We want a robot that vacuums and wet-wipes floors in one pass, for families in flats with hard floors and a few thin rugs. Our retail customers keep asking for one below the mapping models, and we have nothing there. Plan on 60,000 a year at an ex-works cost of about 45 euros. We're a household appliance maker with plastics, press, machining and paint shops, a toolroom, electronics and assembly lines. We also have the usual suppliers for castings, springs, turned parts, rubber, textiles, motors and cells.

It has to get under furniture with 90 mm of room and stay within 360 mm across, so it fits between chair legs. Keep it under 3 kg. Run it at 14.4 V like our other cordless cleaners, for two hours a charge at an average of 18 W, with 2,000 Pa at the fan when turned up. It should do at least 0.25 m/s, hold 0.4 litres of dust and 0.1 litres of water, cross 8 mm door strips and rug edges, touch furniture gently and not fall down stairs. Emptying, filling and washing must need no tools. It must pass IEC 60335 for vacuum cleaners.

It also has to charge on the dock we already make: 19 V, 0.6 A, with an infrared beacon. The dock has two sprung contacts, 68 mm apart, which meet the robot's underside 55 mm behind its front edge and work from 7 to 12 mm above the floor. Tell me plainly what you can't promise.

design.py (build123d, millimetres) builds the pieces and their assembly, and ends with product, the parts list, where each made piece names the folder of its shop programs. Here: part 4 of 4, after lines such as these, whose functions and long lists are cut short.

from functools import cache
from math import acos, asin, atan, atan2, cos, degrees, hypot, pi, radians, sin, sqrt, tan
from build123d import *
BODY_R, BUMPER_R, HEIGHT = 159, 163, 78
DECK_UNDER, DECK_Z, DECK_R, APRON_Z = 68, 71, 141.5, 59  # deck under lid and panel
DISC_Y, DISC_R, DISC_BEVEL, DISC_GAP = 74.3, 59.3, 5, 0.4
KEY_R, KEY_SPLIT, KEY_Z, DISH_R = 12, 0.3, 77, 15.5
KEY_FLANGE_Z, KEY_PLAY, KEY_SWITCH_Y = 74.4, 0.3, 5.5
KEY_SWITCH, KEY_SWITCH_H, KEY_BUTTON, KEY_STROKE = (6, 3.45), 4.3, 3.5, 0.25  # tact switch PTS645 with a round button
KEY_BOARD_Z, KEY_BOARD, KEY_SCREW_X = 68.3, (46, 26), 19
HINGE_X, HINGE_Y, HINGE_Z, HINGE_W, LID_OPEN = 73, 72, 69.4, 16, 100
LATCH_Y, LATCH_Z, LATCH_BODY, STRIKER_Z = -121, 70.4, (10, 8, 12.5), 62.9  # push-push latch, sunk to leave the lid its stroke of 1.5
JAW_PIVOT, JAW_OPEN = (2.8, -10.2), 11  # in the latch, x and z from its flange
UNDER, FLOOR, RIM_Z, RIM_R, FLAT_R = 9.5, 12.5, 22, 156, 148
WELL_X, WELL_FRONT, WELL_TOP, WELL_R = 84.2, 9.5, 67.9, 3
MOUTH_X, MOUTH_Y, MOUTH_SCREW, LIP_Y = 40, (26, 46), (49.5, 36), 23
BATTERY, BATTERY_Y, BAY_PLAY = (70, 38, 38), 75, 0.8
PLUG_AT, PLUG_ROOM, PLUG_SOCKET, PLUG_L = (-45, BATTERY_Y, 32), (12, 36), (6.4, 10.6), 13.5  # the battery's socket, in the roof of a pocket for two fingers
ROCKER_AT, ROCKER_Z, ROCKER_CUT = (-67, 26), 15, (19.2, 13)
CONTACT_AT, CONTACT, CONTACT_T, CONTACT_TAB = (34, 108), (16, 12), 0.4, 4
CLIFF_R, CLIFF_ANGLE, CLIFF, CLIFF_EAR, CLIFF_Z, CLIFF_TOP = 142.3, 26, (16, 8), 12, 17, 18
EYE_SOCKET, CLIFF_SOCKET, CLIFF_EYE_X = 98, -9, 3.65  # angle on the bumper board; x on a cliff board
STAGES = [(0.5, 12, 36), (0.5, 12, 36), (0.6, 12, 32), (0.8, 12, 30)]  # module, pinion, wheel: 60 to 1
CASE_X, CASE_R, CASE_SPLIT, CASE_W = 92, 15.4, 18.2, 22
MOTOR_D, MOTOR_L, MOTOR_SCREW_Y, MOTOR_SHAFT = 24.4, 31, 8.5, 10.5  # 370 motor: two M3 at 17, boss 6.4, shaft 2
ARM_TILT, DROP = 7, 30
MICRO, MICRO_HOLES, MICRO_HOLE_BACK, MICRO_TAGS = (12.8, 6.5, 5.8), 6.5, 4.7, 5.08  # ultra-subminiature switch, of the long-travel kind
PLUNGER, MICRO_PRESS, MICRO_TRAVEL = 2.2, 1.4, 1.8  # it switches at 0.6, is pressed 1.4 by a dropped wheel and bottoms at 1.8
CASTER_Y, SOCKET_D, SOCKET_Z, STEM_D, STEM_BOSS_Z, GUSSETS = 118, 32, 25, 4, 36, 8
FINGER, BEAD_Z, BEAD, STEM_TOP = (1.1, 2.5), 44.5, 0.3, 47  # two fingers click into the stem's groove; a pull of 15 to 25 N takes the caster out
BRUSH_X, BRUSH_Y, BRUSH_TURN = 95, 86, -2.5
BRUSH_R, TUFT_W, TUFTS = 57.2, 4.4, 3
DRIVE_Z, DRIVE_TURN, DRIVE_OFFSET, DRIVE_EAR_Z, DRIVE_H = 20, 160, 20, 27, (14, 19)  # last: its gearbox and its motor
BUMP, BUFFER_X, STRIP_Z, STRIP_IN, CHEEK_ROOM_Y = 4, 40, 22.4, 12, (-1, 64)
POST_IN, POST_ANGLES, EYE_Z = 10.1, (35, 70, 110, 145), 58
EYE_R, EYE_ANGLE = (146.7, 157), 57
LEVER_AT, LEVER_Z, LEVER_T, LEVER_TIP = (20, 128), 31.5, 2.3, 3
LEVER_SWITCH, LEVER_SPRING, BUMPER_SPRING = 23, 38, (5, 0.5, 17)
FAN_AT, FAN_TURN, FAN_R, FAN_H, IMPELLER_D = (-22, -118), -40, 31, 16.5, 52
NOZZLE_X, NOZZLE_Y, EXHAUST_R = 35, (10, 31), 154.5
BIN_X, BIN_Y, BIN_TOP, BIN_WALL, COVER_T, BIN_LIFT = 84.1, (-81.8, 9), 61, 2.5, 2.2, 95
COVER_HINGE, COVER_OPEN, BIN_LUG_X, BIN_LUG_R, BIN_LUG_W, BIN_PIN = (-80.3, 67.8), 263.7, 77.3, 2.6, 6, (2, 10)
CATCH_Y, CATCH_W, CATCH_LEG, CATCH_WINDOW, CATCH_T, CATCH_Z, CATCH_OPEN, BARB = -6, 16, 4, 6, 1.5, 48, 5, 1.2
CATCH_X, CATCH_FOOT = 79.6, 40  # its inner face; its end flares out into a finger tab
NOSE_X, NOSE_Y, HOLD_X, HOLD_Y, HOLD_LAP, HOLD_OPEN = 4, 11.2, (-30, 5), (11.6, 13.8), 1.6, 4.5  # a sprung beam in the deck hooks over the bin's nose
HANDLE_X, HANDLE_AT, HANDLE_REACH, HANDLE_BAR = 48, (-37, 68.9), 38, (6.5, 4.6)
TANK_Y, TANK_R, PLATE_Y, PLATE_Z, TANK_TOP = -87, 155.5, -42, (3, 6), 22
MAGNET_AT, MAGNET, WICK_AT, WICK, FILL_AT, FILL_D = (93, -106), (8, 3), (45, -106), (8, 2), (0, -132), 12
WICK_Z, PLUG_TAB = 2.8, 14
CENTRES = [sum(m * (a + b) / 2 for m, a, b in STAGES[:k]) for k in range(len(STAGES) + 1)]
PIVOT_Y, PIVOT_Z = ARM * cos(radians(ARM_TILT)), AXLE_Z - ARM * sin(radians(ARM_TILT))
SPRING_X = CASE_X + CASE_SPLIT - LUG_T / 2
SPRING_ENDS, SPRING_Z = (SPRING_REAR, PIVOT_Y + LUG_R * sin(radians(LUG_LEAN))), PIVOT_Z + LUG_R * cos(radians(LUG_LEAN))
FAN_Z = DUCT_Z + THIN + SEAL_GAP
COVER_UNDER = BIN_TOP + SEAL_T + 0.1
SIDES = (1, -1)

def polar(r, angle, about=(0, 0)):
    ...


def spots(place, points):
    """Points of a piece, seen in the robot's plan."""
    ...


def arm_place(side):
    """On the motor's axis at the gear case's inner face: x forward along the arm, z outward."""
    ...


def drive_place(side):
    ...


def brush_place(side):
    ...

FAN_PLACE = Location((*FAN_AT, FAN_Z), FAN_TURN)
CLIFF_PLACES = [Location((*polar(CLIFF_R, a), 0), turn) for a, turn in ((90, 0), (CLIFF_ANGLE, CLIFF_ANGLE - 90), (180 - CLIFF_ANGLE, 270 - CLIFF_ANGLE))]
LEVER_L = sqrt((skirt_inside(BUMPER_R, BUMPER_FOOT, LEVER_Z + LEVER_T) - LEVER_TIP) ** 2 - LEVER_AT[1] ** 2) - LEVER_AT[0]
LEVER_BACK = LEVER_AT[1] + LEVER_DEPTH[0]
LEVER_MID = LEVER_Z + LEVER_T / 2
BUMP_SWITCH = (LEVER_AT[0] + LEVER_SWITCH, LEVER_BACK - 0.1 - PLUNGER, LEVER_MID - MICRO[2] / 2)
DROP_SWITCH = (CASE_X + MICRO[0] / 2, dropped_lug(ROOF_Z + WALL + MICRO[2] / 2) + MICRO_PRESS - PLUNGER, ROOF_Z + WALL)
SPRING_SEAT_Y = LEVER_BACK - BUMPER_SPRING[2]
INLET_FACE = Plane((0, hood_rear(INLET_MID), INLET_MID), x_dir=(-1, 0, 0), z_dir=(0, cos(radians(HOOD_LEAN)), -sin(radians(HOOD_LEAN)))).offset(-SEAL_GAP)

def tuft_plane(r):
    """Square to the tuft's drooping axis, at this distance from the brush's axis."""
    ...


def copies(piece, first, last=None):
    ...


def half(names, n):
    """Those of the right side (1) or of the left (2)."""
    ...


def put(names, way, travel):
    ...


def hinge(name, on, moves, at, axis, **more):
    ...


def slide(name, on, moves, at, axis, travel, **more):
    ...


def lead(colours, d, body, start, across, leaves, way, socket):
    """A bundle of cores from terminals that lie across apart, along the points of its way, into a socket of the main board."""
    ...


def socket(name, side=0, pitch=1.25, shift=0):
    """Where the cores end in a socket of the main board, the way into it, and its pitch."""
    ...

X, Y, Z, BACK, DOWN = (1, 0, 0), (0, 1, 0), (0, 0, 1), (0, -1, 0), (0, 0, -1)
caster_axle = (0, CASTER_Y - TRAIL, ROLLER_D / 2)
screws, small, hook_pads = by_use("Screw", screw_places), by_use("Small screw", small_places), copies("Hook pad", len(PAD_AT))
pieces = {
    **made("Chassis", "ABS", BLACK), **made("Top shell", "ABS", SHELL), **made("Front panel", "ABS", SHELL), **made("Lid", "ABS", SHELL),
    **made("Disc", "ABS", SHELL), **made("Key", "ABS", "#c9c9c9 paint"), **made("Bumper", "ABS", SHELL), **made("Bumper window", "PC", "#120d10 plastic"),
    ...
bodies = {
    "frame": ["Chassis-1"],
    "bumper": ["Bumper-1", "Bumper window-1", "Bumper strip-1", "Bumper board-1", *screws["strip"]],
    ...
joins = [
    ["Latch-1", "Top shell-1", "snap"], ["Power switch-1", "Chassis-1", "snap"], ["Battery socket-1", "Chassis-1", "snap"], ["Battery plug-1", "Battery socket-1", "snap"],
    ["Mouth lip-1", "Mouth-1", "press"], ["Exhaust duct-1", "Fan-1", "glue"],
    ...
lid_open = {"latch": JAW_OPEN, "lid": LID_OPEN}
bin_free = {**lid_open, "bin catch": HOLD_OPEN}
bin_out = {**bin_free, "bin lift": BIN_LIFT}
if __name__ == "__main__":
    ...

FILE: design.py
    joints = [
        slide("bumper", "frame", "bumper", (0, BUMPER_R, STRIP_Z), BACK, BUMP),  # a knock from the side swings it 1.3 degrees about the far sleeve and works the near switch
        hinge("caster swivel", "frame", "caster", (0, CASTER_Y, SOCKET_Z), Z),
        hinge("caster roller", "caster", "roller", caster_axle, X),
        hinge("fan", "frame", "impeller", (*FAN_AT, FAN_Z + FAN_H), DOWN),
        hinge("latch", "frame", "latch jaw", (JAW_PIVOT[0], LATCH_Y, LATCH_Z + JAW_PIVOT[1]), Y, range=[0, JAW_OPEN], holds_by=["Latch jaw-1", "Latch-1"]),
        # The open lid leans on its heels; 10 N on its edge tip the robot over its nose
        hinge("lid", "frame", "lid", (0, HINGE_Y, HINGE_Z), (-1, 0, 0), range=[0, LID_OPEN], after={"latch": JAW_OPEN}, holds_by=["Latch jaw-1", "Lid-1"]),
        slide("power key", "frame", "power key", (0, DISC_Y + KEY_SWITCH_Y, KEY_Z), DOWN, KEY_STROKE, holds_by=["Key stem-1", "Key switch-1"]),
        slide("home key", "frame", "home key", (0, DISC_Y - KEY_SWITCH_Y, KEY_Z), DOWN, KEY_STROKE, holds_by=["Key stem-2", "Key switch-2"]),
        slide("bin lift", "frame", "bin", (0, HANDLE_AT[0], FLOOR), Z, BIN_LIFT, comes_out=True, after=bin_free, holds_by=["bin catch", "Bin-1"]),
        hinge("bin cover", "bin", "bin cover", (0, *COVER_HINGE), X, range=[0, COVER_OPEN], after={**bin_out, "right catch": CATCH_OPEN, "left catch": CATCH_OPEN}, holds_by=["right catch", "Bin-1"]),
        hinge("bin handle", "bin cover", "bin handle", (0, *HANDLE_AT), X, range=[0, 180], after=lid_open, holds_by="hand"),
    ]
    stops = [
        {"joint": "bumper", "at": 0, "between": ["Bumper strip-1", "Sleeve-1"]}, {"joint": "bumper", "at": BUMP, "between": ["Bumper-1", "Chassis-1"]},
        {"joint": "lid", "at": 0, "between": ["Lid-1", "Latch-1"]}, {"joint": "lid", "at": LID_OPEN, "between": ["Lid-1", "Top shell-1"]},
        {"joint": "bin cover", "at": COVER_OPEN, "between": ["Bin cover-1", "Bin-1"]},
        *[{"joint": "bin handle", "at": at, "between": ["Bin handle-1", "Bin cover-1"]} for at in (0, 180)],
    ]
    limbs = [{"name": "bin catch", "of": "Top shell-1", "box": [[HOLD_X[0] + 0.3, NOSE_Y - HOLD_LAP - 0.5, BIN_TOP - 1], [HOLD_X[1] + 0.5, HOLD_Y[1] + 0.5, DECK_Z]],
              "at": [HOLD_X[0] + 0.3, sum(HOLD_Y) / 2, DECK_UNDER], "axis": list(Z), "range": [0, HOLD_OPEN], "after": lid_open}]
    couples, followers, springs, modules = [], [], [], []
    drives = [{"joint": "fan", "by": ["Fan-1", "Impeller-1"], "rated": 0.005, "peak": 0.008, "speed": 108000}]

    # Every lead ends in a keyed JST plug on the main board; the plugs aren't drawn
    # Battery and rocker take XH, dock and fan PH, wheel and brush motors ZH, and all that runs on 3.3 V GH; plugs that fit each other's sockets have their leads in the same order
    # Supply rails and what hangs on them; the 12 V motors are pulsed down from VBAT:
    #   VBAT 14.4 V, 3 A fuse: the battery, through its socket and the rocker switch (leads "battery" and "switch")
    #   DOCK 19 V, 0.6 A: the two charging plates (lead "dock"); a BQ24610 charges the pack ahead of the rocker, at 0.5 A to 16.8 V,
    #     with its thermistor and a timer, and wakes a flat one; it needs no controller
    #   3.3 V, 0.5 A: step-down converter, fed by VBAT or by the dock; controller, gyroscope, Wi-Fi module, buzzer, encoders, and the key, bumper and cliff boards
    #   Wheel motors, 0.3 A, limited to 0.6 A: a DRV8870 bridge each; Hall encoders on inputs (leads "right wheel", "left wheel");
    #     both are wired alike, pin for pin: the left motor lies turned over, and has its red core on top
    #   Brush gearmotors, 0.15 A, stalled 0.6 A: a MOSFET with diode and shunt each (leads "brush"); both are wired alike, and with plus on red
    #     turn anticlockwise from above; the left socket is poled the other way, so that both brushes sweep toward the mouth
    #   Fan, 1.25 A at most: its own driver, with PWM out and speed pulse in (lead "fan")
    #   Drop and bump switches, cliff boards, bumper board and key board: controller inputs (leads of those names)
    #   The infrared receivers are read with their lamps on and off, and only the difference counts: one that daylight blinds reads as a drop
    #   There is no brake and no stop button: the rocker cuts all drives, and a wheel that stays dropped for 0.5 s halts them.
    #   A press on the power key halts all drives too
    #   The controller backs up only along the track just driven forward, or by 100 mm off the dock if the robot was put there by hand
    plug_z = socket("fan")[0][2]
    beside_well = [(WELL_X + 8, y, plug_z) for y in (-36, 0)] + [(WELL_X, WELL_FRONT + 11, plug_z), (50, WELL_FRONT + 16, plug_z)]
    # The battery's plug is pinched and pulled through the open door
    plug_x, _, pocket_z = PLUG_AT
    tail_z, bend = pocket_z - PLUG_L, 4.3
    battery_loop = [(-BATTERY[0] / 2, pocket_z - 2, (-0.3, 0, -1)), (plug_x + 2 * bend, tail_z, DOWN), (plug_x + bend, tail_z - bend, (-1, 0, 0)), (plug_x, tail_z, Z)]
    PAIR, TRIO, FOUR, SIX = ("red", "black"), ("red", "white", "black"), ("red", "yellow", "white", "black"), ("red", "black", "orange", "yellow", "green", "blue")
    POWER, SIGNAL = 1.4, 0.9  # 22 and 28 AWG
    cables = [
        *[{"d": POWER, "finish": f"{colour} plastic", "through": [["frame", [x, BATTERY_Y + 2.5 * k, z], list(way)] for x, z, way in battery_loop]} for k, colour in enumerate(TRIO, -1)],
        *lead(TRIO, POWER, "frame", (plug_x, BATTERY_Y, pocket_z + 10), (0, 2.5, 0), Z, [(plug_x, 64, 50), (-41, 48, 50), (-27, 37, 50), (-13, 36, 54)], socket("battery", pitch=2.5)),
        *lead(("red", "red"), POWER, "frame", (*ROCKER_AT, ROCKER_Z + 17.1), (7, 0, 0), Z, [(-62, 25, 46), (-42, 25, 56), (-27, 35, plug_z)], socket("switch", pitch=2.5)),
        *lead(SIX[:4], 1.2, "frame", (*polar(13.7, 45, FAN_AT), FAN_Z + FAN_H + 5), (0.9, -0.9, 0), (1, 1, 0), [(15, -97, 61), (78, -96, 61), (WELL_X + 11, -79, 61), *beside_well, (26, 33, plug_z)], socket("fan", pitch=2)),
        *lead(SIX, SIGNAL, "frame", (0, DISC_Y - KEY_BOARD[1] / 2 + 1, KEY_BOARD_Z - 2.2), (-1.25, 0, 0), BACK, [(-3, 46, 65.5), (-15, 38, 65.5), (-23, 30, 65), (-14, 23, 61), (-2, 27, 60), (2, 37, 60)], socket("keys")),
        *lead((*SIX, "white", "grey"), SIGNAL, "bumper", (*polar(EYE_R[0] + 1, EYE_SOCKET), EYE_Z - 2.2), (*polar(1.25, EYE_SOCKET + 90), 0), (*polar(-1, EYE_SOCKET), 0), [(-15, 136, 56), (-5, 134, 59)], socket("bumper")),
        *lead(FOUR, SIGNAL, "frame", (CLIFF_SOCKET, CLIFF_R, CLIFF_TOP + 3.9), Y, Z, [(-6, 139, 36), (10, 137, 50), (16, 132, 58.5)], socket("front cliff")),
        *lead(["red"], 1.2, "frame", (CONTACT_AT[0] - 6, CONTACT_AT[1], FLOOR + CONTACT_T), X, Z, [(26, 110, 34), (24, 122, 46), (29, 133, 53)], socket("dock", pitch=2, shift=1)),
        *lead(["black"], 1.2, "frame", (6 - CONTACT_AT[0], CONTACT_AT[1], FLOOR + CONTACT_T), X, Z, [(-24, 108, 34), (0, 108, 45), (17, 124, 47), (27, 134, 55)], socket("dock", pitch=2, shift=-1)),
    ]

    for n, (side, hand) in enumerate(zip(SIDES, ("right", "left")), 1):
        case, housing, out, inward = f"{hand.title()} gear case-1", f"{hand.title()} wheel housing-1", (side, 0, 0), (-side, 0, 0)
        pins, motor_screws, tufts = half(copies("Gear pin", 6), n), half(copies("Motor screw", 4), n), half(copies("Tuft", 2 * TUFTS), n)
        train = [f"{name}-{n}" for name in ("Pinion", "First gear", "Second gear", "Third gear", "Output gear")]
        shafts = [f"{hand} {name}" for name in ("rotor", "first gear", "second gear", "third gear", "wheel")]
        arm, lever, brush = f"{hand} arm", f"{hand} bumper arm", f"{hand} brush"
        bodies |= {
            arm: [case, f"Gear cover-{n}", f"Wheel motor-{n}", f"Bush-{n}", f"Stub bush-{n}", *pins, *motor_screws, *half(small["case"], n)],
            **{shaft: [gear] for shaft, gear in zip(shafts, train)},
            brush: [f"Brush shaft-{n}", f"Brush hub-{n}", f"Brush screw-{n}", *tufts],
            lever: [f"Bumper arm-{n}"], f"{hand} drop switch": [f"Plunger-{n}"], f"{hand} bump switch": [f"Plunger-{n + 2}"],
        }
        bodies[shafts[0]] += [f"Wheel rotor-{n}"]
        bodies[shafts[-1]] += [f"Wheel hub-{n}", f"Tyre-{n}", *half(screws["wheel"], n)]
        joins += [
            *[[pin, case, "press"] for pin in pins], *[[name, f"Brush hub-{n}", "overmould"] for name in tufts],
            [f"Pinion-{n}", f"Wheel rotor-{n}", "press"], [f"Bush-{n}", f"Gear cover-{n}", "press"], [f"Stub bush-{n}", case, "press"], [f"Tyre-{n}", f"Wheel hub-{n}", "overmould"],
            [f"Key switch-{n}", "Key board-1", "solder"], [f"Key-{n}", f"Key stem-{n}", "rests"],
            [f"Hinge pin-{n}", "Lid-1", "press"], [f"Bin pin-{n}", "Bin cover-1", "press"], [f"Bin pin-{n + 2}", "Bin handle-1", "press"],
            [f"Magnet-{n}", "Chassis-1", "glue"], [f"Magnet-{n + 2}", "Tank-1", "glue"], [f"Magnet-{n}", f"Magnet-{n + 2}", "magnet"], [f"Wick-{n}", "Mop plate-1", "press"],
        ]
        joints += [
            hinge(f"{hand} suspension", "frame", arm, (side * CASE_X, PIVOT_Y, PIVOT_Z), X, range=[0, DROP], lifted=True),
            *[hinge(shaft, arm, shaft, (arm_place(side) * Location((-c, 0, CASE_W / 2))).position, (-1, 0, 0)) for shaft, c in zip(shafts, CENTRES)],
            hinge(brush, "frame", brush, (side * BRUSH_X, BRUSH_Y, DRIVE_Z), (0, 0, side)),
            hinge(lever, "frame", lever, (side * LEVER_AT[0], LEVER_AT[1], LEVER_MID), (0, 0, -side), range=[0, degrees(asin(BUMP / LEVER_L)) + 0.2]),
            slide(f"{hand} drop switch", "frame", f"{hand} drop switch", (side * DROP_SWITCH[0], DROP_SWITCH[1], DROP_SWITCH[2] + MICRO[2] / 2), BACK, MICRO_TRAVEL),
            slide(f"{hand} bump switch", "frame", f"{hand} bump switch", (side * BUMP_SWITCH[0], BUMP_SWITCH[1], LEVER_MID), BACK, MICRO_TRAVEL),
        ]
        stops += [{"joint": f"{hand} suspension", "at": at, "between": [case, housing]} for at in (0, DROP)]
        couples += [{"follows": shafts[k], "drive": shafts[k + 1], "ratio": -wheel / teeth_in, "between": [train[k], train[k + 1]]} for k, (_, teeth_in, wheel) in reversed(list(enumerate(STAGES)))]
        followers += [
            {"joint": lever, "between": [f"Bumper arm-{n}", "Bumper-1"], "toward": -1},
            {"joint": f"{hand} bump switch", "between": [f"Plunger-{n + 2}", f"Bumper arm-{n}"], "toward": -1},
            {"joint": f"{hand} drop switch", "between": [f"Plunger-{n}", case], "toward": -1},
        ]
        springs += [
            {"copy": f"Wheel spring-{n}", "from": ["frame", [side * SPRING_X, SPRING_ENDS[0], SPRING_Z]], "to": [arm, [side * SPRING_X, SPRING_ENDS[1], SPRING_Z]]},
            {"copy": f"Bumper spring-{n}", "from": ["frame", [side * (LEVER_AT[0] + LEVER_SPRING), SPRING_SEAT_Y, LEVER_MID]], "to": [lever, [side * (LEVER_AT[0] + LEVER_SPRING), LEVER_BACK, LEVER_MID]]},
        ]
        catch_x, finger_x = side * (CATCH_X + CATCH_T / 2), side * (STEM_D + FINGER[0]) / 2
        limbs += [
            {"name": f"{hand} catch", "of": "Bin cover-1", "box": [[min(side * (CATCH_X - 0.2), side * (BIN_X + 1)), CATCH_Y - CATCH_W / 2 - 1, CATCH_FOOT - 1], [max(side * (CATCH_X - 0.2), side * (BIN_X + 1)), CATCH_Y + CATCH_W / 2 + 1, COVER_UNDER - 0.2]],
             "at": [catch_x, CATCH_Y, COVER_UNDER - 0.2], "axis": [0, -side, 0], "range": [0, CATCH_OPEN], "after": bin_out},
            {"name": f"{hand} caster finger", "of": "Chassis-1", "box": [[finger_x - 2.2, CASTER_Y - STEM_D, STEM_BOSS_Z + 0.1], [finger_x + 2.2, CASTER_Y + STEM_D, STEM_TOP]],
             "at": [finger_x, CASTER_Y, STEM_BOSS_Z + 0.1], "axis": [0, side, 0], "range": [0, degrees(atan(BEAD / (BEAD_Z - STEM_BOSS_Z))) + 0.2]},
        ]
        drives += [
            {"joint": shafts[-1], "by": [f"Wheel motor-{n}", f"Wheel rotor-{n}"], "rated": 0.13, "peak": 0.3, "speed": 520},
            {"joint": brush, "by": [f"Brush drive-{n}", f"Brush shaft-{n}"], "rated": 0.03, "peak": 0.08, "speed": 960},
        ]
        cliff_socket = spots(CLIFF_PLACES[n], [(CLIFF_SOCKET, 0)])[0]
        brush_motor, tags = spots(drive_place(side), [(DRIVE_OFFSET, 0)])[0], (-2 * MICRO_TAGS, 0, 0)
        cables += [
            *lead(SIX, SIGNAL, arm, (arm_place(side) * Location((-9.3, 0, -MOTOR_L - 6.5))).position, (0, 0, side * 1.25), inward, [(side * 47, 39, 33), (side * 50, 33, 48)], socket(f"{hand} wheel", pitch=1.5)),
            *lead(PAIR, SIGNAL, "frame", (side * DROP_SWITCH[0], DROP_SWITCH[1] - MICRO[1] - 3, DROP_SWITCH[2] + MICRO[2] / 2), tags, BACK,
                  [(side * 88, 32, 56), (side * 62, 36, 63), (side * 42, 39, 63)], socket(f"{hand} drop")),
            *lead(PAIR, SIGNAL, "frame", (side * BUMP_SWITCH[0], BUMP_SWITCH[1] - MICRO[1] - 3, LEVER_MID), tags, BACK, [(side * 41, 107, 39), (side * 46, 120, 47), (side * 51, 131, 53)], socket(f"{hand} bump")),
            *lead(FOUR, SIGNAL, "frame", (*cliff_socket, CLIFF_TOP + 3.9), X, Z, [(side * 118, 78, 42), (side * 102, 96, 55), (side * 82, 106, plug_z)], socket("cliff", side)),
            *lead(PAIR, SIGNAL, "frame", (*brush_motor, DRIVE_Z + sum(DRIVE_H) + 2.5), (*polar(16, 180 + side * (DRIVE_TURN - 90)), 0), (-side, 0, 0.6), [(side * 66, 89.3, 59.3)], socket("brush", side, 1.5)),
        ]
        modules += [
            {"group": f"{hand} cover", "steps": [{"put": [f"Gear cover-{n}"]}, put(f"Bush-{n}", out, 10)]},
            {"group": f"{hand} wheel", "steps": [{"put": [f"Wheel hub-{n}"]}, put(f"Tyre-{n}", out, 22)]},
            {"group": f"{hand} motor", "steps": [{"put": [f"Wheel motor-{n}", f"Wheel rotor-{n}"]}]},
            {"group": f"{hand} arm", "steps": [
                {"put": [case]}, put(f"Stub bush-{n}", out, 14), put(f"@{hand} motor", inward, 20), put(motor_screws, out, 25), put(train[0], out, 22), put(pins, out, 25),
                *[put(gear, out, 25) for gear in train[1:]], put(f"@{hand} cover", out, 28), put(half(small["case"], n), out, 12),
                put(f"@{hand} wheel", out, 16), put(half(screws["wheel"], n), out, 18)]},
            {"group": brush, "steps": [{"put": [f"Brush hub-{n}"]}, *[put(name, (brush_place(side) * Rot(0, 0, k * 360 / TUFTS) * tuft_plane(0).location).z_axis.direction, 14) for k, name in enumerate(tufts)]]},
        ]

    order = [
        *modules,
        {"group": "caster", "steps": [{"put": ["Caster fork-1"]}, put("Caster stem-1", DOWN, 48), put("Caster roller-1", DOWN, 20), put("Caster axle-1", X, 25)]},
        {"group": "mouth", "steps": [{"put": ["Mouth-1"]}, put("Mouth lip-1", DOWN, 6)]},
        {"group": "duct", "steps": [{"put": ["Fan duct-1"]}, put("Duct seal-1", DOWN, 6)]},
        {"group": "fan", "steps": [{"put": ["Fan-1", "Impeller-1"]}, put("Fan seal-1", DOWN, 6), put("Exhaust duct-1", (*polar(1, FAN_TURN), 0), 10)]},
        {"group": "bumper", "steps": [{"put": ["Bumper-1"]}, put("Bumper window-1", BACK, 25), put("Bumper board-1", DOWN, 45),
                                      put("Bumper strip-1", DOWN, 45), put(screws["strip"], DOWN, 52)]},
        {"group": "lid", "steps": [{"put": ["Lid-1"]}, put("Hinge pin-1", X, 22), put("Hinge pin-2", (-1, 0, 0), 22)]},
        {"group": "key board", "steps": [{"put": ["Key board-1"]}, put(["Key switch-1", "Key stem-1"], Z, 5), put(["Key switch-2", "Key stem-2"], Z, 5)]},
        {"group": "disc", "steps": [{"put": ["Disc-1"]}, put("Key-1", DOWN, 10), put("Key-2", DOWN, 10), put("@key board", DOWN, 10), put(small["keys"], DOWN, 10)]},
        {"group": "top", "steps": [
            {"put": ["Top shell-1"]}, put(["Latch-1", "Latch jaw-1"], Z, 16), put("@disc", Z, 10), put(small["disc"], DOWN, 10), {**put("@lid", Z, 20), "aside": {"Latch jaw-1": [0.9, 0, 0]}}, put("Front panel-1", Z, 12), put(small["panel"], DOWN, 10)]},
        {"group": "filter", "steps": [{"put": ["Filter frame-1"]}, put("Filter mesh-1", BACK, 16), put("HEPA filter-1", BACK, 16), put("Filter seal-1", BACK, 6)]},
        {"group": "bin cover", "steps": [{"put": ["Bin cover-1"]}, put("Bin handle-1", Z, 8), put("Bin pin-3", X, 14), put("Bin pin-4", (-1, 0, 0), 14)]},
        {"group": "bin", "steps": [
            {"put": ["Bin-1"]}, put("Inlet seal-1", INLET_FACE.z_dir, 20), put("Outlet seal-1", BACK, 6), {"put": ["Inlet flap-1"], "path": [[0, -8, 3], [0, 0, 45]]},
            put("@filter", Z, 55), put("Cover seal-1", Z, 12), put("@bin cover", Z, 25), put("Bin pin-1", X, 14), put("Bin pin-2", (-1, 0, 0), 14)]},
        {"group": "tank", "steps": [
            {"put": ["Mop plate-1"]}, put("Tank-1", Z, 16), put(["Magnet-3", "Magnet-4"], Z, 6), put("Tank plug-1", Z, 8), put(copies("Wick", 2), DOWN, 8),
            put(hook_pads, DOWN, 4), put("Mop cloth-1", DOWN, 4)]},
        {"put": ["Chassis-1"]},
        put(copies("Charging plate", 2), DOWN, 10), put("Power switch-1", DOWN, 25), put("Battery socket-1", DOWN, 40), put(["Magnet-1", "Magnet-2"], DOWN, 16),
        put(copies("Cliff window", 3), Z, 60), put(copies("Cliff housing", 3), Z, 60), put(copies("Cliff board", 3), Z, 60), put(small["cliff"], Z, 60),
        put("@caster", DOWN, 45), put("@mouth", DOWN, 25), put(small["mouth"], DOWN, 10),
        put("@duct", Z, 50), put(screws["duct"], Z, 45), put("@fan", Z, 35), put(copies("Fan screw", 2), Z, 45),
        put("@right arm", Z, 70), put("@left arm", Z, 70), put(["Right wheel housing-1", "Left wheel housing-1"], Z, 40), put(screws["housing"], Z, 45),
        put(["Microswitch-1", "Plunger-1"], Z, 20), put(["Microswitch-2", "Plunger-2"], Z, 20), put(copies("Wheel spring", 2), Z, 20),
        put(["Brush drive-1", "Brush shaft-1"], Z, 60), put(["Brush drive-2", "Brush shaft-2"], Z, 60), put(screws["drive"], Z, 55),
        put("@bumper", Z, 55), put(["Sleeve-1", "Sleeve-2"], Z, 55), put(screws["guide"], Z, 58),
        put(["Microswitch-3", "Plunger-3"], Z, 45), put(["Microswitch-4", "Plunger-4"], Z, 45), put(copies("Switch screw", 2), Z, 45),
        *[{"put": [f"Bumper arm-{n}"], "path": [[-side * 5, 0, 6], [-side * 26, 0, 6], [-side * 26, 0, 50]]} for n, side in enumerate(SIDES, 1)],
        put(["Sleeve-3", "Sleeve-4"], Z, 45), put(screws["lever"], Z, 50), put(copies("Bumper spring", 2), Z, 45),
        put("Main board-1", Z, 20), put(small["board"], Z, 25),
        put("@bin", Z, 60), put("@top", Z, 55), put(screws["shell"], DOWN, 58),
        put("Battery-1", DOWN, 45), put("Battery plug-1", DOWN, 28), put("Battery door-1", DOWN, 8), put(small["door"], DOWN, 12),
        put("@right brush", DOWN, 15), put("@left brush", DOWN, 15), put(copies("Brush screw", 2), DOWN, 18), put("@tank", DOWN, 25),
    ]

    product = {
        "name": "Robot vacuum and mop",
        "yearly": 60000,
        "pieces": pieces,
        "bodies": bodies,
        "joins": joins,
        "joints": joints,
        "stops": stops,
        "couples": couples,
        "followers": followers,
        "springs": springs,
        "limbs": limbs,
        "drives": drives,
        "rolls": {"along": list(Y), "wheels": [["right wheel", "Tyre-1"], ["left wheel", "Tyre-2"], ["caster roller", "Caster roller-1"]]},
        "cables": cables,
        "order": order,
        "show": [
            {"move": {"power key": KEY_STROKE}, "seconds": 0.3},
            {"move": {"power key": 0, "roll": 300, "right brush": 1080, "left brush": 1080, "fan": 3600}, "seconds": 2, "steady": True},
            {"move": {"bumper": BUMP}, "seconds": 0.3},
            {"move": {"bumper": 0, "roll": 200, "caster swivel": 180, "right brush": 1440, "left brush": 1440, "fan": 5400}, "seconds": 1},
            {"move": {"latch": JAW_OPEN}, "seconds": 0.2},
            {"move": {"lid": LID_OPEN}, "seconds": 1},
            {"move": {"bin handle": 90, "bin catch": HOLD_OPEN}, "seconds": 0.4},
            {"move": {"bin lift": BIN_LIFT}, "seconds": 1},
        ],
        "spec": {"size": [320, 322, HEIGHT], "grams": 2500, "volts": 14.4, "watts": 18, "run_hours": 2, "flows": [
            {"of": "air", "bar": 0.02, "in": [0, sum(MOUTH_Y) / 2, UNDER], "out": [*spots(FAN_PLACE, [(NOZZLE_X + 8, sum(NOZZLE_Y) / 2)])[0], FAN_Z + FAN_H / 2], "bore": 8},
            {"of": "water", "bar": 0.002, "in": [*FILL_AT, PLATE_Z[1] + 5], "out": [*WICK_AT, WICK_Z + WICK[1] + 0.3], "bore": 1}]},
    }
